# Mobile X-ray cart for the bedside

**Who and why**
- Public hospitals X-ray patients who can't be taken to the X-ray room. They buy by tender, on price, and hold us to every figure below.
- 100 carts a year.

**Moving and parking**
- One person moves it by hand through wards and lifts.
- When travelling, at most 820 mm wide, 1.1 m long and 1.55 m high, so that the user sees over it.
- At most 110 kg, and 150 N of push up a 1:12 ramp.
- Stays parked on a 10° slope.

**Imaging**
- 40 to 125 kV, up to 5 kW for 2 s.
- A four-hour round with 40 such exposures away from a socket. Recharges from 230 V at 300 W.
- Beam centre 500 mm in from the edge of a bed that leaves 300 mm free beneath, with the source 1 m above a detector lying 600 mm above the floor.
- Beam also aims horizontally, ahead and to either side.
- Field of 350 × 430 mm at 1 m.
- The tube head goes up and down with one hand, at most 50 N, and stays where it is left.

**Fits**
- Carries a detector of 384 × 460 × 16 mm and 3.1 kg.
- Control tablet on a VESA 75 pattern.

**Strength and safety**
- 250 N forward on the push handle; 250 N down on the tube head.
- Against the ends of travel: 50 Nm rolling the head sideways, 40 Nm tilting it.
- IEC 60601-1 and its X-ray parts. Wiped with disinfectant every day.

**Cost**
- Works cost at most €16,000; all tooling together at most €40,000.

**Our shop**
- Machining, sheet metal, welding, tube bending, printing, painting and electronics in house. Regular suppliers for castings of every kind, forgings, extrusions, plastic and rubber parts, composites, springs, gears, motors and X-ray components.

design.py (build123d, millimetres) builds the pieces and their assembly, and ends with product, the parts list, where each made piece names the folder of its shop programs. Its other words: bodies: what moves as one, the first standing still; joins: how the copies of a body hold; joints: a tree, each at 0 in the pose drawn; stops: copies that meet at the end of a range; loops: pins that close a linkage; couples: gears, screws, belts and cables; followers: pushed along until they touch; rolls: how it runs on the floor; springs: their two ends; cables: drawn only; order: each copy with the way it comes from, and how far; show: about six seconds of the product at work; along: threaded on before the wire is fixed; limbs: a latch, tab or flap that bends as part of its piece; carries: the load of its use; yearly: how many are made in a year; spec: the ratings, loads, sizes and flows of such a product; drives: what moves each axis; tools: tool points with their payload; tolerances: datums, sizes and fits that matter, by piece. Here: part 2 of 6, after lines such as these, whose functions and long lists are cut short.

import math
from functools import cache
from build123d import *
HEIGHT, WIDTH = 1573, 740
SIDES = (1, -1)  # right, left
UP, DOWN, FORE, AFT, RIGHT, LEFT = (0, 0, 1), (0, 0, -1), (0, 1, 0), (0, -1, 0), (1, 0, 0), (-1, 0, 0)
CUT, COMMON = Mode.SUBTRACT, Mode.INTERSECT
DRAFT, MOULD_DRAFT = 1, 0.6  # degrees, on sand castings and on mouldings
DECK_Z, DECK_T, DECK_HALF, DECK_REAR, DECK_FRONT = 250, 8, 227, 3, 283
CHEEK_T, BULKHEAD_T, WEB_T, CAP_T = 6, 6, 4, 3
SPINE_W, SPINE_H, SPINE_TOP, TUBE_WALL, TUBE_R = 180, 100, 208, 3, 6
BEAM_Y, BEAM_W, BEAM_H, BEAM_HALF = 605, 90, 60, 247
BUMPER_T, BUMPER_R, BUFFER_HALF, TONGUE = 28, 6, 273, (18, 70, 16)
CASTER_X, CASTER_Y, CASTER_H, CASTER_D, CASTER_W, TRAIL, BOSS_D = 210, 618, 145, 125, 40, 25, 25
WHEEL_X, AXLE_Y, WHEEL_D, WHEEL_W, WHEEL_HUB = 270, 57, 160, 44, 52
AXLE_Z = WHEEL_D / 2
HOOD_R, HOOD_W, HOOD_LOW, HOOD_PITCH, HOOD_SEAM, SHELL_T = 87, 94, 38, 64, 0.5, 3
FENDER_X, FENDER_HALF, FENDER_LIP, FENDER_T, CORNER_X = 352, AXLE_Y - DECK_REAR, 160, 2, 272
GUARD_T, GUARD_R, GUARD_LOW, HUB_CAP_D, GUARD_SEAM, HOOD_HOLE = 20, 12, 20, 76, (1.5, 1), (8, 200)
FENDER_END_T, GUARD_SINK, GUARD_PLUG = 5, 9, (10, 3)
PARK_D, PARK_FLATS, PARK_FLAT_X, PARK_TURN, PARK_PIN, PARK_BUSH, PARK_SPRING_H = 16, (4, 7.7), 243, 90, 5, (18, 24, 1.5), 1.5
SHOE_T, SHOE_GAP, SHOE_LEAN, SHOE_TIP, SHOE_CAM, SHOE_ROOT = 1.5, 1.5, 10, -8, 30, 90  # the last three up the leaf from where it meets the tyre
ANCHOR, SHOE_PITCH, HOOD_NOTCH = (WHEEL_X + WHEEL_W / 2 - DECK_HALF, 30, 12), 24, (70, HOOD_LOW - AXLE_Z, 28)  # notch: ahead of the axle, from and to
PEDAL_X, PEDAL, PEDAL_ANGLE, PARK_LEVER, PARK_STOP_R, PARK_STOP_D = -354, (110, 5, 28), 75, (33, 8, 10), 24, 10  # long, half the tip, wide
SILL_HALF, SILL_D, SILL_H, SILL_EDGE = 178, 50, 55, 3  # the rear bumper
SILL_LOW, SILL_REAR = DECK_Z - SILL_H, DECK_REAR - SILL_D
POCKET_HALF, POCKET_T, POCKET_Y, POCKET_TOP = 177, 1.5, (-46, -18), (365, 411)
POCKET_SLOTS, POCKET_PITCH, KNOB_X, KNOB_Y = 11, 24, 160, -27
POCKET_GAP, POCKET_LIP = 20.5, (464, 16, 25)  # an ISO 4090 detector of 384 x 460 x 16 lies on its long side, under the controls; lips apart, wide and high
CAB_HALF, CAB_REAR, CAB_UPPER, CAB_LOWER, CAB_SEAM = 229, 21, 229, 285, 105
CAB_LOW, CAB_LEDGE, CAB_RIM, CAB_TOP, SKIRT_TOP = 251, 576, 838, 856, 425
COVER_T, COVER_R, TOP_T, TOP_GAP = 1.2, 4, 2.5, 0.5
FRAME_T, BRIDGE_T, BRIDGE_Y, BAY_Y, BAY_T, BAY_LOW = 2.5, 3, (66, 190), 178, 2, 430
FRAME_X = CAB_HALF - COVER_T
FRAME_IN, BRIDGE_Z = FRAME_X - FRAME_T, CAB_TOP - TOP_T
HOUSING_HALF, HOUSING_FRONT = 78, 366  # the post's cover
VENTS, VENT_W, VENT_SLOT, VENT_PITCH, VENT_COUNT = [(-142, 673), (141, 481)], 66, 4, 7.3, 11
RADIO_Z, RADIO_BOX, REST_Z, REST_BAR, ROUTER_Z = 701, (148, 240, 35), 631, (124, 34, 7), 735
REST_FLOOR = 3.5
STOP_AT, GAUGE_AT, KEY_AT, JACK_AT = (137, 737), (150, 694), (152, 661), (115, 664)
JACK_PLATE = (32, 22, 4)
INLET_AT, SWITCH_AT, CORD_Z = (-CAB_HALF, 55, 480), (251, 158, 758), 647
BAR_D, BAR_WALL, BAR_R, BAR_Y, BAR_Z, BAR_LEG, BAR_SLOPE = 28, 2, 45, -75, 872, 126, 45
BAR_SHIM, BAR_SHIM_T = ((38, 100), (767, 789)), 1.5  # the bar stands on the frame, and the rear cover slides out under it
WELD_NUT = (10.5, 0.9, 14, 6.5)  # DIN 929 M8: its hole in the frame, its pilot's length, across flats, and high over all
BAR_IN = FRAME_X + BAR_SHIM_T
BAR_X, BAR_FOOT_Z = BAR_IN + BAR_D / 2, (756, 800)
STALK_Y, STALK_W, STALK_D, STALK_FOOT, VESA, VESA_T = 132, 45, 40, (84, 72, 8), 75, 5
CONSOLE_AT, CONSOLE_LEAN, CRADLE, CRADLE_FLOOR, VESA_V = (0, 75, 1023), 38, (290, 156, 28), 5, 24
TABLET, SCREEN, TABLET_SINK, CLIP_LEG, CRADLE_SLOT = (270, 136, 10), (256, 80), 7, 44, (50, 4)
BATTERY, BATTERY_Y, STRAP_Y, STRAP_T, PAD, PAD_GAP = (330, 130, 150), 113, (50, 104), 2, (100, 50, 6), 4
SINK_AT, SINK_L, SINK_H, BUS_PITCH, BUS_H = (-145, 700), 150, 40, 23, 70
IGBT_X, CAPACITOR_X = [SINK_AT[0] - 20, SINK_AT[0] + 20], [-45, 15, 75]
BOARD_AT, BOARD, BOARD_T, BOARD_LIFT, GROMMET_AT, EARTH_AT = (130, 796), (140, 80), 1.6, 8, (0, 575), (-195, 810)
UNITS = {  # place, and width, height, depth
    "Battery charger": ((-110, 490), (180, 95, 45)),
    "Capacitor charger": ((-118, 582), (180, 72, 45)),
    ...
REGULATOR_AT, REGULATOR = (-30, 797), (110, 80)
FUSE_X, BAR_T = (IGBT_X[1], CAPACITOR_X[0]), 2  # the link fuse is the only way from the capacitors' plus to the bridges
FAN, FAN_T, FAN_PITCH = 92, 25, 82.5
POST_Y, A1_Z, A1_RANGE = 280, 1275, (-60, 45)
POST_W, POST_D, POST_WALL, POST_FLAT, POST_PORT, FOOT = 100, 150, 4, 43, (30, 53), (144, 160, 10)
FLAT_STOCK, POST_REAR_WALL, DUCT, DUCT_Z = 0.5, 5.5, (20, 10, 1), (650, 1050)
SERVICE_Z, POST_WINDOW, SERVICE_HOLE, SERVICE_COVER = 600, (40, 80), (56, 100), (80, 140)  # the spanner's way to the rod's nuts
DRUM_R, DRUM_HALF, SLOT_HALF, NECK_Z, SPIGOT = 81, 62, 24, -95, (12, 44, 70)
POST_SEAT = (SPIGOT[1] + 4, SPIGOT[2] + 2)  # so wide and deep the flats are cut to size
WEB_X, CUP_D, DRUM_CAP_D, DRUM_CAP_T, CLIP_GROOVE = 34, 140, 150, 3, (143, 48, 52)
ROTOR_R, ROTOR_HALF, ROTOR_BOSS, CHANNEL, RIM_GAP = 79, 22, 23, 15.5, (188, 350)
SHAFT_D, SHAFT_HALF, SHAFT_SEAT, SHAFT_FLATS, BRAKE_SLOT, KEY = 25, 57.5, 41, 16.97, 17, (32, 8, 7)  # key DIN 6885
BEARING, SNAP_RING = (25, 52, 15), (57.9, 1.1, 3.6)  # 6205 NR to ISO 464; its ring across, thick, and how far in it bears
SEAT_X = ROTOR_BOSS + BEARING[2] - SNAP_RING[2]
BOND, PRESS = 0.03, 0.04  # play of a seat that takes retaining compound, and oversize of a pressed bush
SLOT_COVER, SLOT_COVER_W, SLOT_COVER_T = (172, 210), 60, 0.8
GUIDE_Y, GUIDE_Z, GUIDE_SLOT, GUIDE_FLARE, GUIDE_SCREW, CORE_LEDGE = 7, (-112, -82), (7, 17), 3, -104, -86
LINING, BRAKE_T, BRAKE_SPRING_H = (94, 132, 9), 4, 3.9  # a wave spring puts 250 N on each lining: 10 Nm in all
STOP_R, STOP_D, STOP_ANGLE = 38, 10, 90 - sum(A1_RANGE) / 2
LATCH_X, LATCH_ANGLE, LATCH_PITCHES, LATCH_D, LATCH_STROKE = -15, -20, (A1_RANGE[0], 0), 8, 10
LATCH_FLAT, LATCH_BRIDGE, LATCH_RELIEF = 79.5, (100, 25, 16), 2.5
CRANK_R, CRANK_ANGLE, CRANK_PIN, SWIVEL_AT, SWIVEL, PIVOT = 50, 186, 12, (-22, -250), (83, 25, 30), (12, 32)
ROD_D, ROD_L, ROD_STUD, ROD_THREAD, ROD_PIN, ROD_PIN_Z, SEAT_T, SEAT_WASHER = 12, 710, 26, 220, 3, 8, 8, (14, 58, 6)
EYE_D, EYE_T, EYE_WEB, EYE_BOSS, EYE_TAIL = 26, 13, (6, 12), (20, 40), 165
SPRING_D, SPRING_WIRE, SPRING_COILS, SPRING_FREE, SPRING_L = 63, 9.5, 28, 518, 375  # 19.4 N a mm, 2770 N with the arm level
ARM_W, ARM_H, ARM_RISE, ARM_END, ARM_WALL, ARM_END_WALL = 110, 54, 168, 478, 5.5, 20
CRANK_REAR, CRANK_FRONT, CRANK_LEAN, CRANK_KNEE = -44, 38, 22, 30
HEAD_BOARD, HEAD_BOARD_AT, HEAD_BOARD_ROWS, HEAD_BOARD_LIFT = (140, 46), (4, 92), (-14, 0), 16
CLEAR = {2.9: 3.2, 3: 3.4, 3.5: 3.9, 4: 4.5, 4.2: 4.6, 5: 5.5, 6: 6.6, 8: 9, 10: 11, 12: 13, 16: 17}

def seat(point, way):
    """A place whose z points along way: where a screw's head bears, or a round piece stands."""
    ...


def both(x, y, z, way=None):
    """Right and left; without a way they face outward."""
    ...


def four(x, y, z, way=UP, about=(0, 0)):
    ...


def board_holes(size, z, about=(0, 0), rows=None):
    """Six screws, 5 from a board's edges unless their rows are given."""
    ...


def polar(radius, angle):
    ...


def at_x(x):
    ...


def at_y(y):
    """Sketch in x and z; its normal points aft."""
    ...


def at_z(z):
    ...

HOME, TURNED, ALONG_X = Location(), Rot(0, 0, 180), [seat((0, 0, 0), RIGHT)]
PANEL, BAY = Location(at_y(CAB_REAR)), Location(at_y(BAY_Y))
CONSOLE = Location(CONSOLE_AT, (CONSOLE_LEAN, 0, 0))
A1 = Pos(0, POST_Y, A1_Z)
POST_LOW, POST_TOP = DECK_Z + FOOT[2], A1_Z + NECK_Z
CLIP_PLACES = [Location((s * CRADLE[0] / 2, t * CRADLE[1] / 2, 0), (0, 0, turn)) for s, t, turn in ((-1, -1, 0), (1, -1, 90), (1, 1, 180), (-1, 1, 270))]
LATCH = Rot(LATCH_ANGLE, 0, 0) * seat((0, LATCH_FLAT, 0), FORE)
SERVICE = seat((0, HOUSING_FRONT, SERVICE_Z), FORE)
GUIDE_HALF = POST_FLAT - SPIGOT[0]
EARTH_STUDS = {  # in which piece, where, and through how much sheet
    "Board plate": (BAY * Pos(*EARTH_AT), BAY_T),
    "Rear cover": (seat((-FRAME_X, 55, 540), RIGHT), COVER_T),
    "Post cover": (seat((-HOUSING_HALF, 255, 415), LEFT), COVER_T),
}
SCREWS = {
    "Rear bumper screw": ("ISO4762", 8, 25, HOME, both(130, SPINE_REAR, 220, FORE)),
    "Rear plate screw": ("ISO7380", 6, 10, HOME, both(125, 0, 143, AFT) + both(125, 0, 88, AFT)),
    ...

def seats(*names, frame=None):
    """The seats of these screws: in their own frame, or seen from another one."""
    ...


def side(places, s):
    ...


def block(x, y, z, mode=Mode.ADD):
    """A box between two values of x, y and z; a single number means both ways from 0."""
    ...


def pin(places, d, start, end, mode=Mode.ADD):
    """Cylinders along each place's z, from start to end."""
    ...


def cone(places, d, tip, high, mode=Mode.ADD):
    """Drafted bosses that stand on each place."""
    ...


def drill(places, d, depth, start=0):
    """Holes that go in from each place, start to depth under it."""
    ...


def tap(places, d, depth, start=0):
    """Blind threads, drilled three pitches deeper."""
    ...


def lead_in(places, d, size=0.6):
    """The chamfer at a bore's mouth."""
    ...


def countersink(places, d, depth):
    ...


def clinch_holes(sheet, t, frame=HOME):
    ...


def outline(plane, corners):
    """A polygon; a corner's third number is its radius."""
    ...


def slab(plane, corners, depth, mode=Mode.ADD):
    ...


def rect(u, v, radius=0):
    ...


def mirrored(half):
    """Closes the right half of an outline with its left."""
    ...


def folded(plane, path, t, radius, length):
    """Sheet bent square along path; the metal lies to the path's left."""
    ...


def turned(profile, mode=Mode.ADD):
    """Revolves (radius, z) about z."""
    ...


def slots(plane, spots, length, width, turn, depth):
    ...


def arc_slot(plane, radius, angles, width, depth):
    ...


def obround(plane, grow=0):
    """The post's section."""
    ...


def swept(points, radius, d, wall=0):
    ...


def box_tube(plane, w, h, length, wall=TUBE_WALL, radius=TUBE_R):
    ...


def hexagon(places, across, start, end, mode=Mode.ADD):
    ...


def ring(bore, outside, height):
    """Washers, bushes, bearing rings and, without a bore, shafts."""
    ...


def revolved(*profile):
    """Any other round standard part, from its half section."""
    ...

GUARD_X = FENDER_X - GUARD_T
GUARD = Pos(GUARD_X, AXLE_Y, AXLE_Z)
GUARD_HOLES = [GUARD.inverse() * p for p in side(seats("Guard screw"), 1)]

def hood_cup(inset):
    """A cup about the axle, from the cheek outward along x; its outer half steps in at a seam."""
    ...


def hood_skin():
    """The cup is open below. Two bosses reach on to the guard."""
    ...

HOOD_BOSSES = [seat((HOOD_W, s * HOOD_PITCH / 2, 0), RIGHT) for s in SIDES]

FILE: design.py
def make_wheel_hood(milled=True):
    """The notch for the brake and the drain hole are cut after moulding, so that one tool makes both hoods."""
    high = GUARD_X - DECK_HALF - HOOD_W
    with BuildPart() as part:
        add(hood_skin())
        add(hood_cup(SHELL_T), mode=CUT)
        cone([p * Pos(0, 0, -SHELL_T) for p in HOOD_BOSSES], 14, 13, high, CUT)
        pin(HOOD_BOSSES, CLEAR[4], 0, high, CUT)
        if milled:
            block((0, HOOD_W), (HOOD_NOTCH[0], HOOD_R), HOOD_NOTCH[1:], CUT)
            drill([seat((HOOD_W / 2, *polar(HOOD_R, HOOD_HOLE[1])), (0, *polar(1, HOOD_HOLE[1])))], HOOD_HOLE[0], 2 * SHELL_T)
    return part.part


def make_left_wheel_hood():
    with BuildPart() as part:
        add(make_wheel_hood())
        mirror(about=Plane.XZ, mode=Mode.REPLACE)
    return part.part


LEVER_Z = (DECK_HALF + PARK_BUSH[2], -DECK_HALF - PARK_BUSH[2] - PARK_SPRING_H - PARK_LEVER[2])
PARK_PINS = [seat((0, 0, z), RIGHT) for z in (*[z + PARK_LEVER[2] / 2 for z in LEVER_Z], PEDAL_X + PEDAL[2] / 2)]


def make_brake_shaft():
    """Along z, with the shoes toward -x. The deep flat runs out at both ends, so that the hoods go on past it."""
    end, r = WHEEL_X + WHEEL_W / 2, PARK_D / 2
    with BuildPart() as part:
        pin([HOME], PARK_D, PEDAL_X, end - 8)
        for s in SIDES:
            block((-r, -PARK_FLATS[0]), r, (s * PARK_FLAT_X, s * WIDTH), CUT)
            block(r, (-r, -PARK_FLATS[1]), (s * PARK_FLAT_X, s * end), CUT)
        pin(PARK_PINS, PARK_PIN, -r, r, CUT)
    return part.part


def make_brake_shoe():
    """A flat leaf of hard strip; it meets the tyre at z = 0."""
    with BuildPart() as part:
        slab(at_y(SHOE_T), rect(WHEEL_W / 2, (SHOE_TIP, SHOE_ROOT + ANCHOR[1]), 4), SHOE_T)
        drill([Pos(-WHEEL_X) * p for p in side(seats("Shoe screw"), 1)], CLEAR[6], SHOE_T)
    return part.part


def make_shoe_anchor():
    """Stands out from the cheek, and carries the leaf's root; the left one is turned over."""
    long, wide, t = ANCHOR
    with BuildPart() as part:
        block((0, long), (-t, 0), wide / 2)
        drill([seat((WHEEL_X - DECK_HALF + s * SHOE_PITCH / 2, 0, 0), FORE) for s in SIDES], 6, t)
    return part.part


def park_lever(length, tip, wide):
    """A tapered lever that is pinned to the brake's shaft."""
    slab(Plane.XY.rotated((0, 0, PEDAL_ANGLE)), [(-14, -15, 12), (length, -tip, tip - 1), (length, tip, tip - 1), (-14, 15, 12)], wide)
    pin([HOME], PARK_D + 0.05, 0, wide, CUT)
    pin([seat((0, 0, wide / 2), RIGHT)], PARK_PIN, -20, 20, CUT)


def make_brake_pedal():
    with BuildPart() as part:
        park_lever(*PEDAL)
    return part.part


def make_stop_lever():
    """Keeps the shaft from sliding; its pin runs in the cheek's slot."""
    with BuildPart() as part:
        park_lever(*PARK_LEVER)
        pin([Pos(*polar(PARK_STOP_R, PEDAL_ANGLE))], PARK_STOP_D + BOND, 0, PARK_LEVER[2], CUT)
    return part.part


def make_fender():
    """The deck over a wheel, from the cheek outward along x."""
    with BuildPart() as part:
        folded(Plane.YZ, [(FENDER_HALF, FENDER_LIP), (FENDER_HALF, DECK_Z), (-FENDER_HALF, DECK_Z), (-FENDER_HALF, FENDER_LIP)], FENDER_T, FENDER_T, GUARD_X - DECK_HALF)
    return part.part


def make_fender_end():
    """Closes the fender, and carries the guard; its outer face is x = 0."""
    half, top = FENDER_HALF - FENDER_T, DECK_Z - FENDER_T - AXLE_Z
    with BuildPart() as part:
        slab(Plane.YZ, rect(half, (top - 60, top), FENDER_T + 0.5), -FENDER_END_T)
        drill(GUARD_HOLES, 5, GUARD_T)
    return part.part


def make_wheel_guard():
    """The cheek outside a wheel, about the axle; its inner face is x = 0."""
    low, top = GUARD_LOW - AXLE_Z, DECK_Z - AXLE_Z
    with BuildPart() as part:
        slab(Plane.YZ, [(-FENDER_HALF, top), (-FENDER_HALF, low, 30), (FENDER_HALF, low, 30), (FENDER_HALF, top)], GUARD_T)
        fillet(part.edges().group_by(Axis.X)[-1].sort_by(Axis.Z)[:-1], GUARD_R)
        slab(at_y(FENDER_HALF), [(GUARD_T, top), (GUARD_T - SILL_EDGE, top), (GUARD_T, top - SILL_EDGE)], 2 * FENDER_HALF, CUT)
        pin(ALONG_X, CLEAR[5], 0, GUARD_T, CUT)
        block((GUARD_T - GUARD_SEAM[1], GUARD_T), FENDER_HALF, (SILL_LOW - AXLE_Z - GUARD_SEAM[0], SILL_LOW - AXLE_Z), CUT)
        tap([GUARD.inverse() * p for p in side(seats("Hood screw"), 1)], 4, 14, 3)
        drill(GUARD_HOLES, CLEAR[5], GUARD_T)
        drill(GUARD_HOLES, GUARD_PLUG[0], -GUARD_T)
    return part.part


CORNER = Pos(0, 0, SILL_LOW + SILL_H / 2)


def make_bumper_corner():
    """Alike above and below, so that the left one is turned over."""
    with BuildPart() as part:
        slab(at_z(-SILL_H / 2), [(SILL_HALF + 1, SILL_REAR), (CORNER_X, SILL_REAR, 10), (CORNER_X, DECK_REAR), (SILL_HALF + 1, DECK_REAR)], SILL_H)
        chamfer([e for k in (0, -1) for e in part.edges().group_by(Axis.Z)[k] if e.center().X > SILL_HALF + 2 and e.center().Y < DECK_REAR - 1], SILL_EDGE)
        tap(side(seats("Corner screw", frame=CORNER), 1), 6, BULKHEAD_T + 23)
    return part.part


def make_hub_cap():
    r, high = HUB_CAP_D / 2, WIDTH / 2 - FENDER_X
    with BuildPart() as part:
        turned([(0, 0), (r, 0), (r, 4, 3), (r - 24, high, 20), (0, high)])
        tap([seat((0, 0, 0), DOWN)], 5, 12)
    return part.part


BUMPER = Pos(0, BEAM_Y, SPINE_TOP)


def make_front_bumper():
    reach, width, high = TONGUE
    with BuildPart() as part:
        block(BEAM_HALF, BEAM_W / 2, (0, BUMPER_T))
        fillet(part.edges().filter_by(Axis.X).group_by(Axis.Z)[-1], BUMPER_R)
        block(BEAM_HALF + reach, width / 2, (0, BUMPER_T / 2 + high / 2))
        drill(seats("Bumper screw", frame=BUMPER), 12.5, BUMPER_T)
        drill(seats("Bumper screw", frame=BUMPER), 17, -BUMPER_T, 1.6)
        tap(seats("Buffer screw", frame=BUMPER), 4, 22, 5)
    return part.part


def make_end_buffer():
    """Slips over the bumper's tongue, along x; the screw may come from either side."""
    reach, width, high = TONGUE
    holes = [seat((9, s * (BEAM_W / 2 - 4.5), BUMPER_T / 2), (0, s, 0)) for s in SIDES]
    with BuildPart() as part:
        block((0, BUFFER_HALF - BEAM_HALF), BEAM_W / 2, (0, BUMPER_T))
        fillet(part.edges().filter_by(Axis.Z).group_by(Axis.X)[-1], 9)
        fillet([e for e in part.edges().group_by(Axis.Z)[-1] if e.center().X > 1], BUMPER_R)
        block((0, reach + 0.3), width / 2 + 0.15, (0, BUMPER_T / 2 + high / 2 + 0.3), CUT)
        drill(holes, CLEAR[4], 6)
        drill(holes, 8, -5)
    return part.part


def make_caster_stem():
    return revolved((0, -8), (19, -8), (19, 0), (6, 0), (6, 20), (0, 20))


def make_caster_fork():
    """Hangs under the stem at z = 0, with the lock pedal ahead."""
    axle, half = CASTER_D / 2 - CASTER_H, CASTER_W / 2 + 6
    with BuildPart() as part:
        slab(at_x(-half), [(-38, -8), (-40, axle - 22, 14), (-8, axle - 22, 14), (42, -36, 20), (36, -8)], 2 * half)
        block(CASTER_W / 2 + 1.5, 100, (-16, -CASTER_H), CUT)
        slab(at_x(-22), [(30, -10), (62, -12, 6), (76, -48, 4), (64, -52, 4), (50, -22), (30, -16)], 44)
        pin([seat((0, -TRAIL, axle), RIGHT)], 10, -half, half)
        pin(both(half, -TRAIL, axle), 18, 0, 3)
    return part.part


def pocket_slots(y, top):
    slots(at_y(y), [((k - (POCKET_SLOTS - 1) / 2) * POCKET_PITCH, top - 23) for k in range(POCKET_SLOTS)], 26, 4, 90, -POCKET_T)


def make_grid_pocket():
    """The taller pocket; the cabinet's skirt is its back."""
    y, top = POCKET_Y[1], POCKET_TOP[1]
    with BuildPart() as part:
        folded(at_z(DECK_Z), [(-POCKET_HALF, DECK_REAR - 0.5), (-POCKET_HALF, y), (POCKET_HALF, y), (POCKET_HALF, DECK_REAR - 0.5)], POCKET_T, POCKET_T, top - DECK_Z)
        pocket_slots(y, top)
    return part.part


def make_detector_pocket():
    """The detector stands through its open ends, between two lips of its floor."""
    y, top, bend = POCKET_Y[0], POCKET_TOP[0], 2 * POCKET_T
    ends, lip_x, lip_top = POCKET_Y[1] - POCKET_GAP, POCKET_LIP[0] / 2 + POCKET_T, DECK_Z + POCKET_LIP[2]
    with BuildPart() as part:
        folded(at_z(DECK_Z + bend + 2), [(-POCKET_HALF, ends), (-POCKET_HALF, y), (POCKET_HALF, y), (POCKET_HALF, ends)], POCKET_T, POCKET_T, top - DECK_Z - bend - 2)
        folded(at_x(bend + 2 - POCKET_HALF), [(y, top), (y, DECK_Z), (POCKET_Y[1], DECK_Z)], POCKET_T, POCKET_T, 2 * (POCKET_HALF - bend - 2))
        folded(at_y(POCKET_Y[1] - 2), [(-lip_x, lip_top), (-lip_x, DECK_Z), (lip_x, DECK_Z), (lip_x, lip_top)], POCKET_T, POCKET_T, POCKET_LIP[1])
        pocket_slots(y, top)
        clinch_holes("Detector pocket", POCKET_T)
    return part.part


def make_pocket_knob():
    return revolved((0, -60), (2.5, -60), (2.5, 0), (22, 0), (22, 6), (5, 22), (0, 22))


# ------------------------------------------------------------------ cabinet
def make_right_frame():
    rear, upper, lower, top = 32, CAB_UPPER - 5, CAB_LOWER - 5, CAB_RIM - 2
    with BuildPart() as part:
        folded(at_y(lower), [(FRAME_X - 31, DECK_Z), (FRAME_X, DECK_Z), (FRAME_X, DECK_Z + 20)], FRAME_T, FRAME_T, lower - rear)
        slab(at_x(FRAME_IN), [(rear, DECK_Z + 20), (lower, DECK_Z + 20), (lower, CAB_LEDGE - 6, 4), (upper, CAB_LEDGE - 6, 6), (upper, top, 4), (rear, top, 4), (rear, 735, 4), (76, 735, 10), (76, 320, 10), (rear, 320, 4)], FRAME_T)
        slab(at_x(FRAME_IN), rect((140, 250), (305, BAY_LOW - 12), 12), FRAME_T, CUT)
        drill(side(seats("Frame screw"), 1), CLEAR[6], FRAME_T)
        clinch_holes("Right frame", FRAME_T)
        drill(side(seats("Bar screw"), 1), WELD_NUT[0], 35)
        drill([seat((CAB_HALF, SWITCH_AT[1], CORD_Z), RIGHT)], 24, 10)
    return part.part


def make_left_frame():
    with BuildPart() as part:
        add(make_right_frame())
        mirror(about=Plane.YZ, mode=Mode.REPLACE)
    return part.part


def make_bridge():
    with BuildPart() as part:
        folded(at_y(BRIDGE_Y[1]), [(FRAME_IN, 802), (FRAME_IN, BRIDGE_Z), (-FRAME_IN, BRIDGE_Z), (-FRAME_IN, 802)], BRIDGE_T, 6, BRIDGE_Y[1] - BRIDGE_Y[0])
        clinch_holes("Bridge", BRIDGE_T)
        drill(seats("Stalk screw"), CLEAR[5], BRIDGE_T)
        drill([Pos(0, STALK_Y, BRIDGE_Z)], 16, BRIDGE_T)
    return part.part


def make_board_plate():
    """Carries the electrics on its rear face, and stiffens the bridge."""
    with BuildPart() as part:
        folded(at_x(-FRAME_IN), [(BAY_Y, BAY_LOW + 20), (BAY_Y, BAY_LOW), (BAY_Y + 18, BAY_LOW)], BAY_T, BAY_T, 2 * FRAME_IN)
        slab(at_y(BAY_Y + BAY_T), mirrored([(FRAME_IN, BAY_LOW + 20), (FRAME_IN, 798), (FRAME_IN - 12, 798, 3), (FRAME_IN - 12, BRIDGE_Z - BRIDGE_T)]), BAY_T)
        clinch_holes("Board plate", BAY_T)
        drill([BAY * Pos(*EARTH_AT)], 5, BAY_T)
        drill(seats("Board screw", frame=HOME), 4.2, 15)
        drill([BAY * Pos(*GROMMET_AT)], 22, BAY_T)
    return part.part


def make_battery_strap():
    half, top = BATTERY[0] / 2 + PAD_GAP + STRAP_T, DECK_Z + BATTERY[2] + PAD_GAP + STRAP_T
    with BuildPart() as part:
        folded(at_y(STRAP_Y[1]), [(193, DECK_Z + STRAP_T), (half, DECK_Z + STRAP_T), (half, top), (-half, top), (-half, DECK_Z + STRAP_T), (-193, DECK_Z + STRAP_T)], STRAP_T, STRAP_T, STRAP_Y[1] - STRAP_Y[0])
        drill(seats("Strap screw"), CLEAR[5], STRAP_T)
    return part.part


def pad(length, width, t):
    with BuildPart() as part:
        block(width / 2, length / 2, (0, t))
    return part.part


def make_rear_cover():
    with BuildPart() as part:
        folded(at_z(CAB_LOW), [(-CAB_HALF, CAB_SEAM), (-CAB_HALF, CAB_REAR), (CAB_HALF, CAB_REAR), (CAB_HALF, CAB_SEAM)], COVER_T, COVER_R, CAB_RIM - CAB_LOW)
        slots(at_y(CAB_REAR), [(x, z + (k - (VENT_COUNT - 1) / 2) * VENT_PITCH) for x, z in VENTS for k in range(VENT_COUNT)], VENT_W, VENT_SLOT, 0, -COVER_T)
        for spot, d in ((STOP_AT, 22.3), (GAUGE_AT, 10), (KEY_AT, 19.2), (JACK_AT, 8.2), ((0, ROUTER_Z - 50), 14)):  # 22.3: IEC 60947-5-1
            drill([PANEL * Pos(*spot)], d, COVER_T)
        for name in ("Radio cover screw", "Router screw", "Gauge screw", "Cover screw"):
            drill(seats(name, frame=HOME), CLEAR[SCREWS[name][1]], COVER_T)
        drill(seats("Fan screw", frame=HOME), 4.2, 40)
        slab(at_x(-CAB_HALF), rect((BAR_SHIM[0][0] - 1, CAB_SEAM + 10), (BAR_SHIM[1][0] - 1, BAR_SHIM[1][1] + 1), 3), 2 * CAB_HALF, CUT)
        drill(seats("Inlet screw"), CLEAR[3], 6)
        drill([EARTH_STUDS["Rear cover"][0]], 5, COVER_T)
        slab(Plane(seat(INLET_AT, LEFT)), rect(14, 15.5, 2), -COVER_T, CUT)  # IEC 60320 C14
    return part.part


def make_skirt():
    bend = 2 * COVER_T + 1.5
    with BuildPart() as part:
        folded(at_z(CAB_LOW), [(-CAB_HALF, CAB_REAR), (-CAB_HALF, DECK_REAR), (CAB_HALF, DECK_REAR), (CAB_HALF, CAB_REAR)], COVER_T, COVER_T, SKIRT_TOP - bend - CAB_LOW)
        folded(at_x(bend - CAB_HALF), [(CAB_REAR, SKIRT_TOP), (DECK_REAR, SKIRT_TOP), (DECK_REAR, CAB_LOW)], COVER_T, COVER_T, 2 * (CAB_HALF - bend))
    return part.part


def side_cover(s):
    """The step at the ledge follows the front cover."""
    r = COVER_R + COVER_T
    slab(at_x(s * (CAB_HALF - COVER_T / 2) - COVER_T / 2), [(CAB_SEAM + 1, CAB_LOW), (CAB_LOWER, CAB_LOW), (CAB_LOWER, CAB_LEDGE, r), (CAB_UPPER, CAB_LEDGE, COVER_R), (CAB_UPPER, CAB_RIM), (CAB_SEAM + 1, CAB_RIM)], COVER_T)
    drill(side(seats("Shell screw"), s), CLEAR[4], COVER_T)


def make_right_cover():
    with BuildPart() as part:
        side_cover(1)
        drill(seats("Holder screw"), CLEAR[4], 6)
        drill([seat((CAB_HALF, SWITCH_AT[1], CORD_Z), RIGHT)], 10, COVER_T)
    return part.part


def make_left_cover():
    with BuildPart() as part:
        side_cover(-1)
    return part.part


def make_front_cover():
    """One on each side of the post's cover, from x = 0."""
    with BuildPart() as part:
        folded(Plane.YZ, [(CAB_LOWER, CAB_LOW), (CAB_LOWER, CAB_LEDGE), (CAB_UPPER, CAB_LEDGE), (CAB_UPPER, CAB_RIM)], COVER_T, COVER_R, FRAME_X - HOUSING_HALF)
    return part.part


def make_post_cover():
    with BuildPart() as part:
        folded(at_z(CAB_LOW), [(HOUSING_HALF, CAB_UPPER - COVER_T), (HOUSING_HALF, HOUSING_FRONT), (-HOUSING_HALF, HOUSING_FRONT), (-HOUSING_HALF, CAB_UPPER - COVER_T)], COVER_T, COVER_R, CAB_RIM - CAB_LOW)
        drill(seats("Collar screw"), CLEAR[3.5], COVER_T)
        drill([EARTH_STUDS["Post cover"][0]], 5, COVER_T)
        slab(Plane(SERVICE), rect(SERVICE_HOLE[0] / 2, SERVICE_HOLE[1] / 2, 8), -COVER_T, CUT)
        clinch_holes("Post cover", COVER_T)
    return part.part


def make_service_cover():
    with BuildPart() as part:
        slab(Plane.XY, rect(SERVICE_COVER[0] / 2, SERVICE_COVER[1] / 2, 8), COVER_T)
        drill(seats("Service screw", frame=SERVICE), CLEAR[4], COVER_T)
    return part.part


def top_cap_form(inset, below=0):
    """The top cap's outside, or with an inset the tool that it is drawn over."""
    grow = below * math.tan(math.radians(3)) - inset
    with BuildPart() as part:
        extrude(outline(at_z(CAB_RIM - below), rect(CAB_HALF + grow, (CAB_REAR - grow, CAB_UPPER + grow), 10 + grow)), CAB_TOP - CAB_RIM + below - inset, taper=3)
        fillet(part.edges().group_by(Axis.Z)[-1], 8 - inset)
    return part.part


def make_top_cap():
    with BuildPart() as part:
        add(top_cap_form(0))
        add(top_cap_form(TOP_T), mode=CUT)
        block(CAB_HALF, CAB_UPPER, (CAB_RIM, CAB_RIM + TOP_GAP), CUT)
        extrude(obround(Plane((0, POST_Y, CAB_RIM)), 1), 30, mode=CUT)
        drill(seats("Top screw"), CLEAR[4], TOP_T)
        drill(seats("Stalk screw"), CLEAR[5], 10)
        drill([Pos(0, STALK_Y, CAB_TOP)], 20, TOP_T)
    return part.part


def make_post_collar():
    inner, rear = HOUSING_HALF - COVER_T - 0.15, CAB_UPPER + 0.5
    with BuildPart() as part:
        slab(at_z(CAB_RIM), mirrored([(HOUSING_HALF, rear), (HOUSING_HALF, HOUSING_FRONT, 5)]), 10)
        fillet([e for e in part.edges().group_by(Axis.Z)[-1] if e.center().Y > rear + 1], 4)
        slab(at_z(CAB_RIM), mirrored([(inner, rear), (inner, HOUSING_FRONT - COVER_T - 0.3, 4)]), -16)
        slab(at_z(CAB_RIM + 6), mirrored([(inner - 3, rear + 3), (inner - 3, HOUSING_FRONT - 4.5, 2)]), -22, CUT)
        pin(seats("Collar screw"), 10, -COVER_T - 0.15, -16)
        extrude(obround(Plane((0, POST_Y, CAB_RIM + 6)), 4), 30)
        extrude(obround(Plane((0, POST_Y, CAB_RIM - 20)), 0.6), 60, mode=CUT)
        block(POST_W / 2 + 0.6, (rear, POST_Y), (CAB_RIM - 20, CAB_RIM + 40), CUT)
        block(POST_W, (0, rear), (CAB_RIM, CAB_RIM + 40), CUT)
        block(POST_W, (rear, POST_Y - 25), (CAB_RIM + 10, CAB_RIM + 40), CUT)
        drill(seats("Collar screw"), 2.8, 15)
    return part.part


def make_radio_cover():
    """The raised box is plastic, for the detector's radio."""
    w, h, deep = RADIO_BOX
    with BuildPart() as part:
        slab(Plane.XY, rect(w / 2, h / 2, 10), deep)
        fillet(part.edges().group_by(Axis.Z)[-1], 3)
        slab(Plane.XY, rect(w / 2 - SHELL_T, h / 2 - SHELL_T, 7), deep - SHELL_T, CUT)
        own = PANEL * Pos(0, RADIO_Z)
        pin(seats("Radio cover screw", frame=own), 10, -COVER_T, -deep)
        drill(seats("Radio cover screw", frame=own), 2.8, 16)
        pin(seats("Rest screw", frame=own), 10, -REST_FLOOR, -16)
        drill(seats("Rest screw", frame=own), 2.8, 16)
    return part.part


def make_detector_rest():
    w, h, t = REST_BAR
    holes = seats("Rest screw", frame=PANEL * Pos(0, REST_Z, RADIO_BOX[2]))
    with BuildPart() as part:
        slab(Plane.XY, rect(w / 2, h / 2, 4), t)
        fillet(part.edges().group_by(Axis.Z)[-1], 2)
        drill(holes, CLEAR[3.5], t)
        drill(holes, 7.5, -t)
    return part.part


def make_stop_plate():
    with BuildPart() as part:
        slab(Plane.XY, rect(21, 21, 3), 3)
        pin([HOME], 22.3, 0, 3, CUT)
    return part.part


def make_jack_plate():
    w, h, t = JACK_PLATE
    with BuildPart() as part:
        slab(Plane.XY, rect(w / 2, h / 2, 3), t)
        pin([HOME], 12, 0, t, CUT)
    return part.part


BAR_END = (BAR_Y + polar(BAR_LEG, -BAR_SLOPE)[0], BAR_Z + polar(BAR_LEG, -BAR_SLOPE)[1])
BAR_PATH = [(BAR_X, *BAR_END), (BAR_X, BAR_Y, BAR_Z), (-BAR_X, BAR_Y, BAR_Z), (-BAR_X, *BAR_END)]


def make_push_bar():
    with BuildPart() as part:
        swept(BAR_PATH, BAR_R, BAR_D, BAR_WALL)
    return part.part


def make_bar_foot():
    """From x = 0, with z = 0 at its underside; its slanted face takes the bar's end."""
    y, z, high, slope = BAR_END[0], BAR_END[1] - BAR_FOOT_Z[0], BAR_FOOT_Z[1] - BAR_FOOT_Z[0], math.tan(math.radians(BAR_SLOPE))
    heel = polar(BAR_D / 2, 270 - BAR_SLOPE)
    with BuildPart() as part:
        slab(Plane.YZ, [(y + heel[0], z + heel[1]), (y + heel[0] + (z + heel[1]) / slope, 0, 8), (CAB_SEAM - 3, 0, 10), (CAB_SEAM - 3, high, 20), (y + (high - z) * slope, high, 4)], BAR_D)
        drill([Pos(-BAR_IN, 0, -BAR_FOOT_Z[0]) * p for p in side(seats("Bar screw"), 1)], CLEAR[8], BAR_D)
    return part.part

def make_weld_nut():
    """Stands on the frame's inner face, z = 0, with its pilot in the hole."""
    hole, pilot, across, high = WELD_NUT
    with BuildPart() as part:
        hexagon([HOME], across, 0, high - pilot)
        pin([HOME], hole - 0.1, -pilot, 0)
        pin([HOME], 8, -pilot, high, CUT)
    return part.part


def make_bar_shim():
    with BuildPart() as part:
        slab(Plane.YZ, rect(*BAR_SHIM, 3), BAR_SHIM_T)
        drill(side(seats("Bar screw", frame=Pos(FRAME_X)), 1), CLEAR[8], BAR_D + BAR_SHIM_T)
    return part.part


def make_hand_switch():
    return revolved((0, -48), (6, -48), (10, -12), (14, 12), (15, 24), (15, 36, 6), (6, 36), (6, 44, 2), (0, 44))


def make_switch_holder():
    """About the switch's axis; the gap lets the cord out."""
    back = CAB_HALF - SWITCH_AT[0]
    with BuildPart() as part:
        slab(at_x(back), rect(12, 29, 6), 4)
        block((back, 0), 12, 12)
        pin([HOME], 36, -12, 12)
        turned([(0, -12), (10, -12), (14, 12), (0, 12)], CUT)
        block((0, 20), 4, 12, CUT)
        drill(seats("Holder screw", frame=Pos(*SWITCH_AT)), CLEAR[4], 4)
    return part.part


# ------------------------------------------------------------------ console
STALK_LOW = CAB_TOP + STALK_FOOT[2]
VESA_UNDER = CONSOLE * Pos(0, 0, -CRADLE[2] - VESA_T)
STALK_L = VESA_UNDER.position.Z + (STALK_Y - VESA_UNDER.position.Y) * math.tan(math.radians(CONSOLE_LEAN)) - STALK_LOW


def make_stalk():
    with BuildPart() as part:
        box_tube(Plane.XY, STALK_W, STALK_D, STALK_L + STALK_D, 3, 4)
        split(bisect_by=Plane(Location((0, 0, STALK_L), (CONSOLE_LEAN, 0, 0))), keep=Keep.BOTTOM)
    return part.part


def make_stalk_strip():
    with BuildPart() as part:
        slab(Plane.XY, rect(16, (8, STALK_L - 26), 2), 1.5)
    return part.part


def make_stalk_foot():
    w, d, t = STALK_FOOT
    with BuildPart() as part:
        slab(Plane.XY, rect(w / 2, d / 2, 8), t)
        pin([HOME], 32, 0, t, CUT)
        drill(seats("Stalk screw", frame=Pos(0, STALK_Y, CAB_TOP)), 5, 20)
    return part.part


CRADLE_LEAD_V = (STALK_Y - VESA_UNDER.position.Y) / math.cos(math.radians(CONSOLE_LEAN))


def make_vesa_plate():
    with BuildPart() as part:
        slab(Plane.XY, rect(47, (VESA_V - 47, VESA_V + 52), 8), VESA_T)
        pin([Pos(0, CRADLE_LEAD_V)], 26, 0, VESA_T, CUT)
        drill(seats("Cradle screw", frame=VESA_UNDER), 4, 12)
    return part.part


def make_cradle():
    """Its face is z = 0: a rim round the tablet on a tapered, hollow tray."""
    w, h, deep = CRADLE
    with BuildPart() as part:
        slab(Plane.XY, rect(w / 2, h / 2, 8), -TABLET_SINK - 3)
        loft([outline(at_z(-TABLET_SINK - 3), rect(w / 2, h / 2, 8)), outline(at_z(-deep), rect(w / 2 - 32, h / 2 - 3, 8))], ruled=True)
        slab(Plane.XY, rect(TABLET[0] / 2 + 0.3, TABLET[1] / 2 + 0.3, 12), -TABLET_SINK, CUT)
        slab(Plane.XY, rect(w / 2 - 37, h / 2 - 12, 6), CRADLE_FLOOR - deep, CUT)
        drill(seats("Cradle screw"), CLEAR[4], CRADLE_FLOOR)
        drill([Pos(0, CRADLE_LEAD_V, 0)], 26, deep)
        drill(seats("Clip screw"), CLEAR[2.9], 4)
        drill(seats("Clip screw"), 6, -deep)
        slots(at_x(TABLET[0] / 2), [(0, -TABLET_SINK + CRADLE_SLOT[1] / 2 + 0.5)], *CRADLE_SLOT, 0, w)
    return part.part


def make_tablet():
    w, h, t = TABLET
    with BuildPart() as part:
        slab(Plane.XY, rect(w / 2, h / 2, 12), t)
        slab(at_z(t), rect(SCREEN[0] / 2, (-6 - SCREEN[1] / 2, SCREEN[1] / 2 - 6), 6), -1, CUT)
    return part.part


def make_screen():
    with BuildPart() as part:
        slab(Plane.XY, rect(SCREEN[0] / 2, (-6 - SCREEN[1] / 2, SCREEN[1] / 2 - 6), 6), 1)
    return part.part


def make_corner_clip():
    """Sits on a corner of the cradle and presses the tablet down."""
    rim, proud = (CRADLE[0] - TABLET[0]) / 2 - 0.3, TABLET[2] - TABLET_SINK
    with BuildPart() as part:
        slab(Plane.XY, [(-1, -1, 8), (CLIP_LEG, -1), (CLIP_LEG, 4, 2), (4, CLIP_LEG, 2), (-1, CLIP_LEG)], 9)
        chamfer(part.edges().group_by(Axis.Z)[-1], 1.5)
        slab(Plane.XY, rect((rim, 60), (rim, 60), 12), proud, CUT)
        drill(seats("Clip screw", frame=CONSOLE * CLIP_PLACES[0])[:2], 2.3, 10.5, 3.5)
    return part.part


def make_tablet_tab():
    """The white tab over the middle of the tablet's upper edge."""
    rim, proud = (CRADLE[1] - TABLET[1]) / 2 - 0.3, TABLET[2] - TABLET_SINK
    with BuildPart() as part:
        slab(Plane.XY, rect(20, (-34, 0), 3), proud + 3)
        block(20, (-34, -rim), (0, proud), CUT)
    return part.part


# ------------------------------------------------------------------ electrics
def make_battery():
    w, d, h = BATTERY
    with BuildPart() as part:
        slab(Plane.XY, rect(w / 2, d / 2, 8), h)
        pin(both(120, 25, h, UP), 18, 0, 10)
    return part.part


def make_unit(name):
    """A cased unit with two lugs, and a terminal block on its face."""
    w, h, deep = UNITS[name][1]
    with BuildPart() as part:
        slab(Plane.XY, rect(w / 2, h / 2, 3), deep - 10)
        slab(Plane.XY, rect(w / 2 + 13, 10, 3), 2)
        block(w / 2 - 5, 8, (deep - 10, deep))
        drill(both(w / 2 + 7, 0, 2, UP), CLEAR[4], 2)
    return part.part


SINK_HALF = [(60, 0), (60, 4), (44, 4), (44, SINK_H)]
SINK_FINS = [(x + dx, z) for x in (-29, -11, 0, 11, 29) for dx, z in ((-1.5, SINK_H - 8), (-1, 8), (1, 8), (1.5, SINK_H - 8))]
SINK_SECTION = mirrored(SINK_HALF) + [(-40, 0), (-40, SINK_H - 8), *SINK_FINS, (40, SINK_H - 8), (40, 0)]


def make_heat_sink():
    own = BAY * Pos(*SINK_AT)
    with BuildPart() as part:
        slab(at_y(SINK_L / 2), SINK_SECTION, SINK_L)
        drill(seats("Sink screw", frame=own), CLEAR[4], 4)
        drill(seats("Module screw", frame=own), 5, 15)
    return part.part


def make_igbt():
    """A half bridge in the 34 mm case."""
    with BuildPart() as part:
        block(17, 47, (0, 7))
        block(17, 33, (0, BUS_H - SINK_H))
        drill([Pos(0, s * 40, 7) for s in SIDES], CLEAR[5], 7)
        drill([Pos(0, k * BUS_PITCH, BUS_H - SINK_H) for k in (-1, 0, 1)], 5, 10)
    return part.part


def make_capacitor():
    terminals = [Pos(0, s * BUS_PITCH / 2, BUS_H) for s in SIDES]
    with BuildPart() as part:
        pin([HOME], 51, 0, BUS_H - 5)
        slab(Plane.XY, rect(8, 39, 4), 2)
        pin(terminals, 11, -5, 0)
        drill(terminals, 5, 10)
        drill([Pos(0, s * 33, 2) for s in SIDES], CLEAR[4], 2)
    return part.part


def bus_bar(studs):
    with BuildPart() as part:
        slab(Plane.XY, rect((studs[0] - 10, studs[-1] + 10), 8, 3), BAR_T)
        drill([Pos(x, 0, BAR_T) for x in studs], CLEAR[5], BAR_T)
    return part.part


def make_bus_bar():
    """The minus pole, from end to end."""
    return bus_bar(IGBT_X + CAPACITOR_X)


def make_bank_bar():
    return bus_bar(CAPACITOR_X)


def make_bridge_bar():
    return bus_bar(IGBT_X)


def make_link_fuse():
    """A cartridge between two bolted tags."""
    with BuildPart() as part:
        block((FUSE_X[0] - 7, FUSE_X[1] + 7), 6, (0, BAR_T))
        pin([seat((0, 0, 3), RIGHT)], 17, FUSE_X[0] + 19, FUSE_X[1] - 28)
        drill([Pos(x, 0, BAR_T) for x in FUSE_X], CLEAR[5], BAR_T)
    return part.part


def board(size, rows=None):
    with BuildPart() as part:
        slab(Plane.XY, rect(size[0] / 2, size[1] / 2), BOARD_T)
        drill(board_holes(size, BOARD_T, rows=rows), 3.2, BOARD_T)
    return part.part


def make_control_board():
    return board(BOARD)


def make_regulator_board():
    return board(REGULATOR)


def make_head_board():
    return board(HEAD_BOARD, HEAD_BOARD_ROWS)


def make_fan():
    with BuildPart() as part:
        slab(Plane.XY, rect(FAN / 2, FAN / 2, 6), FAN_T)
        pin([HOME], FAN - 4, 0, FAN_T, CUT)
        pin([HOME], 34, 0, FAN_T)
        with PolarLocations(0, 4, 45):
            block((10, FAN / 2), 2, (0, 3))
        with PolarLocations(0, 7):
            with Locations(Location((28, 0, 14), (50, 0, 0))):
                Box(28, 20, 1.5)
        drill(four(FAN_PITCH / 2, FAN_PITCH / 2, FAN_T), CLEAR[3], FAN_T)
    return part.part


def make_router():
    with BuildPart() as part:
        slab(Plane.XY, rect(48, 62, 6), 24)
        drill(both(35, 0, 0, DOWN), 3, 7)
    return part.part


def make_stop_button():
    return revolved((0, -16), (11, -16), (11, 0), (14.5, 0), (14.5, 6), (10, 6), (10, 10), (15, 10), (15, 22, 5), (0, 22))


def make_contact_block():
    with BuildPart() as part:
        slab(Plane.XY, rect(15, 19, 3), 44)
        pin([HOME], 22, 0, 14, CUT)
    return part.part


def make_gauge():
    with BuildPart() as part:
        slab(Plane.XY, rect(36, 18, 2), 7)
        for z in (-4, 3):
            block(13, (z - 2, z + 2), (6, 7), CUT)
        block(13, (-6, 5), (5, 6), CUT)
        drill(both(26, 0, 0, DOWN), 3, 5.8)
    return part.part


def make_gauge_lens():
    with BuildPart() as part:
        block(13, (-6, 5), (5, 6))
        for z in (-4, 3):
            block(13, (z - 2, z + 2), (6, 7.5))
    return part.part


def make_key_switch():
    return revolved((0, -32), (7, -32), (7, -16), (9.5, -16), (9.5, 0), (11, 0), (11, 4), (7, 4), (7, 9, 1), (0, 9))


def make_jack():
    return revolved((0, -13), (3.25, -13), (3.25, -8), (4, -8), (4, 0), (5, 0), (5, 2), (2.9, 2), (2.9, -6), (0, -6))


def make_mains_inlet():
    with BuildPart() as part:
        slab(Plane.XY, rect(16, 25, 6), 3)
        slab(Plane.XY, rect(13.5, 15, 2), -24)
        slab(at_z(3), mirrored([(12, -6), (12, 6), (8, 11)]), -17, CUT)
        drill([Pos(0, s * 20, 3) for s in SIDES], CLEAR[3], 3)
    return part.part


# ------------------------------------------------------------------ column and A1
def post_section():
    """Thick flats take the drum's spigots and the swivel, and one behind takes the duct; four ports take the foot's screws."""
    ports = [p.position for p in four(*POST_PORT, 0)]
    with BuildSketch() as room:
        add(obround(Plane.XY, -POST_WALL))
        with Locations((0, POST_REAR_WALL)):
            Rectangle(2 * (POST_FLAT - FLAT_STOCK), POST_D, mode=COMMON)
        with Locations(*ports):
            Circle(8, mode=CUT)
        fillet([v for v in room.vertices() if abs(v.Y) > POST_PORT[1] - 10 and abs(v.X) > 1], 2)
    with BuildSketch() as section:
        add(obround(Plane.XY))
        add(room.sketch, mode=CUT)
        with Locations(*ports):
            Circle(6.8 / 2, mode=CUT)
    return section.sketch


POST = Pos(0, POST_Y, POST_LOW)
PIVOT_SEATS = both(POST_W / 2, *SWIVEL_AT)


def make_post():
    with BuildPart() as part:
        extrude(post_section(), POST_TOP - POST_LOW)
        slab(at_z(POST_TOP - POST_LOW), rect(POST_FLAT, POST_SEAT[0] / 2), -POST_SEAT[1], CUT)
        slab(Plane(seat((0, POST_D / 2, SERVICE_Z - POST_LOW), FORE)), rect(POST_WINDOW[0] / 2, POST_WINDOW[1] / 2, 10), -12, CUT)
        drill(seats("Port screw", frame=POST), 8, FOOT[2] + 24)
        countersink(seats("Spigot screw", frame=POST), 6, POST_W / 2 - POST_FLAT)
        drill(seats("Bonding screw", frame=POST), 4, POST_REAR_WALL)
        drill([POST.inverse() * A1 * p for p in PIVOT_SEATS], PIVOT[0] + 2, POST_W / 2 - POST_FLAT + 1)
        drill([seat((0, -POST_D / 2, GROMMET_AT[1] - POST_LOW), AFT)], 22, POST_REAR_WALL)
    return part.part


def make_cable_duct():
    """Keeps the head's cables off the spring."""
    w, d, wall = DUCT
    with BuildPart() as part:
        box_tube(Plane.XY, w, d, DUCT_Z[1] - DUCT_Z[0], wall, 1.5)
    return part.part


def make_post_foot():
    own = Pos(0, POST_Y, DECK_Z)
    with BuildPart() as part:
        slab(Plane.XY, rect(FOOT[0] / 2, FOOT[1] / 2, 10), FOOT[2])
        pin([Pos(0, 15)], 44, 0, FOOT[2], CUT)
        drill(seats("Foot screw", frame=own), CLEAR[8], FOOT[2])
        countersink(seats("Port screw", frame=own), 8, FOOT[2])
    return part.part


def drum_skin():
    """The drum's outside: two barrels on the post's section, and the spigots under them."""
    with BuildPart() as part:
        cone(both(0, 0, 0), 2 * DRUM_R + 0.8, 2 * DRUM_R - 1.4, DRUM_HALF)
        fillet([e for e in part.edges().filter_by(GeomType.CIRCLE) if abs(e.center().X) > 1], 2)
        extrude(obround(at_z(NECK_Z)), -NECK_Z - 10)
        block(POST_FLAT - 0.05, SPIGOT[1] / 2, (NECK_Z - SPIGOT[2], NECK_Z))
    return part.part


def drum_room(past=0):
    """The slot for the arm and the way down into the post; past lengthens it beyond the casting."""
    with BuildPart() as lips:  # the neck's walls end in arches, so that they leave no feather edge
        pin([seat((0, 0, -74), FORE)], 64, -DRUM_R, DRUM_R)
        block(SLOT_HALF, DRUM_R, (NECK_Z - 10, -74))
    with BuildPart() as neck:
        extrude(obround(at_z(NECK_Z - 10), -7), 60)
        block(SLOT_HALF, POST_D, 200, COMMON)
    with BuildPart() as part:
        block(SLOT_HALF, DRUM_R + 5 + past, (-50, DRUM_R + 5 + past))
        add(lips.part, mode=CUT)
        pin(ALONG_X, 2 * DRUM_R + 1, -SLOT_HALF, SLOT_HALF)
        add(neck.part)
        block(GUIDE_HALF, SPIGOT[1] / 2 + 12, (NECK_Z - SPIGOT[2] - 1 - past, CORE_LEDGE))
    return part.part


def make_drum():
    groove_d, *groove_x = CLIP_GROOVE
    sides = both(0, 0, 0)
    with BuildPart() as part:
        add(drum_skin())
        add(drum_room(), mode=CUT)
        pin(sides, CUP_D, WEB_X, DRUM_HALF, CUT)
        pin(sides, BEARING[1] + 10, WEB_X, SEAT_X)
        pin(sides, BEARING[1] + BOND, 0, DRUM_HALF, CUT)  # 52 H7 at its upper limit
        lead_in(both(SEAT_X, 0, 0), BEARING[1])
        pin(sides, DRUM_CAP_D + 0.6, DRUM_HALF - DRUM_CAP_T, DRUM_HALF, CUT)
        pin(sides, groove_d, *groove_x, CUT)
        arc_slot(at_x(-WEB_X), STOP_R, [STOP_ANGLE + a for a in A1_RANGE], STOP_D + 0.4, 2 * WEB_X)
        drill(seats("Spigot screw"), 6, 20)
        countersink(seats("Guide screw"), 4, SPIGOT[0])
        chamfer([e for e in part.edges().group_by(Axis.Z)[0] if abs(e.center().X) > POST_FLAT - 1], 1)
        slab(Plane(LATCH), rect(LATCH_BRIDGE[0] / 2 + 2, LATCH_BRIDGE[1] / 2 + 2), 10, CUT)
        drill(seats("Latch screw"), 6, LATCH_BRIDGE[2] + 12)
    return part.part


def make_outer_ring():
    d, t, back = SNAP_RING
    r, wide = BEARING[1] / 2, BEARING[2]
    return revolved((17.1, 0), (r, 0), (r, wide - back), (d / 2, wide - back), (d / 2, wide - back + t), (r, wide - back + t), (r, wide), (17.1, wide))


def make_latch_bridge():
    """Spans the drum's slot, and carries the plunger."""
    w, d, t = LATCH_BRIDGE
    with BuildPart() as part:
        block(w / 2, d / 2, (0, t))
        block(SLOT_HALF + 2, d, (0, LATCH_RELIEF), CUT)
        drill(seats("Latch screw", frame=A1 * LATCH), CLEAR[6], t)
        drill([Pos(LATCH_X, 0, t)], 16, t)
    return part.part


LATCH_THREAD = LATCH_BRIDGE[2] - LATCH_RELIEF


def make_latch_body():
    """Its hexagon stands on z = 0."""
    with BuildPart() as part:
        pin([HOME], 16, -LATCH_THREAD, 18)
        hexagon([HOME], 19, 0, 8)
        pin([HOME], LATCH_D + 0.05, -LATCH_THREAD, 18, CUT)
        pin([HOME], 11, -LATCH_STROKE, 3, CUT)
    return part.part


def make_latch_pin():
    r, knob = LATCH_D / 2, 18.5 + LATCH_STROKE
    return revolved((0, -LATCH_THREAD), (r - 1, -LATCH_THREAD), (r, 1 - LATCH_THREAD), (r, 0), (5.4, 0), (5.4, 3), (r, 3), (r, knob), (9, knob), (9, knob + 10), (15, knob + 13, 2), (15, knob + 20, 3), (0, knob + 20))


def make_slot_cover():
    """Closes the drum's slot behind, as far up as the arm's swing allows."""
    with BuildPart() as part:
        revolve(outline(Plane.XY.rotated((SLOT_COVER[0], 0, 0)), rect(SLOT_COVER_W / 2, (DRUM_R, DRUM_R + SLOT_COVER_T))), Axis.X, SLOT_COVER[1] - SLOT_COVER[0])
    return part.part


CLIP_R, CLIP_CATCH, BARB, CLIP_GAP = CUP_D / 2 - 0.2, CLIP_GROOVE[2] - DRUM_HALF + 0.1, 0.7, (10, 80, 12)  # gap: from, to, wide


def make_drum_cap():
    """Its outer face is z = 0. Four clips catch in the drum's groove; their ramps let go at about 100 N from a suction cup."""
    r, catch = CLIP_R, CLIP_CATCH
    with BuildPart() as part:
        turned([(0, 0), (DRUM_CAP_D / 2, 0, 1), (DRUM_CAP_D / 2, -DRUM_CAP_T), (r, -DRUM_CAP_T), (r, catch), (r + BARB, catch - BARB), (r + BARB, catch - 1.2), (r - 0.3, catch - 3),
                (r - 1.2, catch - 3), (r - 1.2, -DRUM_CAP_T), (0, -DRUM_CAP_T)])
        for turn in range(0, 360, 90):
            arc_slot(at_z(-DRUM_CAP_T), r, [turn + a for a in CLIP_GAP[:2]], CLIP_GAP[2], catch - 3)
    return part.part


def make_shaft():
    """Along z; the key lies toward +x, and the flats drive the brake plates."""
    half = [(0, SHAFT_HALF), (9, SHAFT_HALF), (10, SHAFT_HALF - 1), (10, SHAFT_SEAT), (SHAFT_D / 2 - 1, SHAFT_SEAT), (SHAFT_D / 2, SHAFT_SEAT - 1)]
    with BuildPart() as part:
        turned(half + [(r, -z) for r, z in reversed(half)])  # 25 k6, ends M20 x 1
        for s in SIDES:
            for t in SIDES:
                block((s * SHAFT_FLATS / 2, s * SHAFT_D), SHAFT_D, (t * SHAFT_SEAT, t * SHAFT_HALF), CUT)
        slots(at_x(SHAFT_D / 2 - 4), [(0, 0)], KEY[0], KEY[1], 90, 5)
    return part.part


def make_key():
    with BuildPart() as part:
        with BuildSketch(at_x(SHAFT_D / 2 - 4)):
            SlotOverall(KEY[0], KEY[1], rotation=90)
        extrude(amount=KEY[2])
    return part.part


def make_brake_plate():
    with BuildPart() as part:
        pin([HOME], LINING[1], 0, BRAKE_T)
        slab(Plane.XY, rect(BRAKE_SLOT / 2, 10.15, 4), BRAKE_T, CUT)  # a close fit on the shaft's flats
        pin([Pos(*polar(35, turn)) for turn in range(30, 360, 60)], 18, 0, BRAKE_T, CUT)
    return part.part


ROD_TOP = ROD_STUD - EYE_TAIL


def make_rod_eye():
    """About the crank pin, which lies along x. A thin web passes the arm's rim, and takes the rod far from where the bush's friction bends it."""
    boss, long = EYE_BOSS
    with BuildPart() as part:
        pin(ALONG_X, EYE_D, -EYE_WEB[0] / 2, EYE_WEB[0] / 2)
        block(EYE_WEB[0] / 2, EYE_WEB[1] / 2, (-EYE_TAIL, 0))
        fillet([e for e in part.edges().filter_by(Axis.X) if -EYE_D / 2 < e.center().Z < -5], 6)
        slab(at_x(-EYE_WEB[0] / 2), mirrored([(boss / 2, -EYE_TAIL), (boss / 2, long - EYE_TAIL), (EYE_WEB[1] / 2, long + 12 - EYE_TAIL)]), EYE_WEB[0])
        pin(ALONG_X, EYE_D, -EYE_T / 2, EYE_T / 2)
        block(boss / 2, boss / 2, (-EYE_TAIL, long - EYE_TAIL))
        pin(ALONG_X, CRANK_PIN + 2, -EYE_T, EYE_T, CUT)
        lead_in(both(EYE_T / 2, 0, 0), CRANK_PIN + 2)
        tap([seat((0, 0, -EYE_TAIL), DOWN)], ROD_D, ROD_STUD + 3)
        pin([seat((0, 0, ROD_TOP - ROD_PIN_Z), FORE)], ROD_PIN, -boss, boss, CUT)
    return part.part


def make_spring_rod():
    """Hangs from z = 0, at full section throughout: M12 into the eye, and for the two nuts that set the spring. Its 3.6 kN are a twentieth of what breaks it."""
    r = ROD_D / 2
    with BuildPart() as part:
        turned([(0, 0), (r - 1, 0), (r, -1), (r, 1 - ROD_L), (r - 1, -ROD_L), (0, -ROD_L)])
        pin([seat((0, 0, -ROD_PIN_Z), FORE)], ROD_PIN, -ROD_D, ROD_D, CUT)
    return part.part


def make_swivel_block():
    w, d, h = SWIVEL
    with BuildPart() as part:
        block(w / 2, d / 2, h / 2)
        pin([HOME], ROD_D + 0.1, -h, h, CUT)
        drill(both(w / 2, 0, 0), PIVOT[0] + BOND, PIVOT[1] - 8)
        lead_in(both(w / 2, 0, 0), PIVOT[0] + BOND, 1)
    return part.part


def make_pivot_pin():
    """Its tapped end takes a puller."""
    r, length = PIVOT[0] / 2, PIVOT[1]
    return revolved((0, 0), (r - 1, 0), (r, 1), (r, length), (2.5, length), (2.5, length - 16), (0, length - 16))


def make_spring_seat():
    """The spring stands on z = 0, over a steel washer. The long nose keeps it from buckling, and keeps its ends in line if it breaks."""
    nose = SPRING_D / 2 - SPRING_WIRE - 1
    with BuildPart() as part:
        turned([(ROD_D / 2 + 0.25, -SEAT_T), (SPRING_D / 2 - 0.5, -SEAT_T), (SPRING_D / 2, 0.5 - SEAT_T), (SPRING_D / 2, 0), (nose, 0), (nose, 96), (nose - 3, 104), (ROD_D / 2 + 0.25, 104)])
    return part.part


def make_balance_spring():
    return ring(SPRING_D - 2 * SPRING_WIRE, SPRING_D, SPRING_L)


def arm_profile(inset, end):
    top, under = ARM_RISE + ARM_H / 2 - inset, ARM_RISE - ARM_H / 2 + inset
    return [(CRANK_REAR + inset, 60), (CRANK_FRONT - inset, 60), (CRANK_FRONT - inset, under, 8 + inset), (end, under), (end, top), (CRANK_REAR + CRANK_LEAN + inset, top, CRANK_KNEE - inset)]


def arm_skin(stock=0):
    """The arm's outside: a round foot that turns in the drum, the crank that stands clear over it, and the beam."""
    with BuildPart() as part:
        extrude(outline(Plane.YZ, arm_profile(0, ARM_END + 20)), ARM_W / 2, taper=DRAFT)
        fillet(part.edges().group_by(Axis.X)[-1], 4)
        slab(Plane.XY, [(0, ARM_END + 1.5 * stock), (ARM_W, ARM_END + stock / 2), (ARM_W, ARM_END + 30), (0, ARM_END + 30)], 300, CUT)
        cone(ALONG_X, 2 * DRUM_R + 4, 2 * DRUM_R + 6, ARM_W / 2, CUT)
        cone(ALONG_X, 2 * ROTOR_R, 2 * ROTOR_R - 0.8, ROTOR_HALF)
        extrude(outline(Plane.YZ, rect(33, (60, 88))), ROTOR_HALF - 0.5, taper=DRAFT)
        cone(ALONG_X, 34, 33, ROTOR_BOSS + stock)
        mirror(about=Plane.YZ)
    return part.part
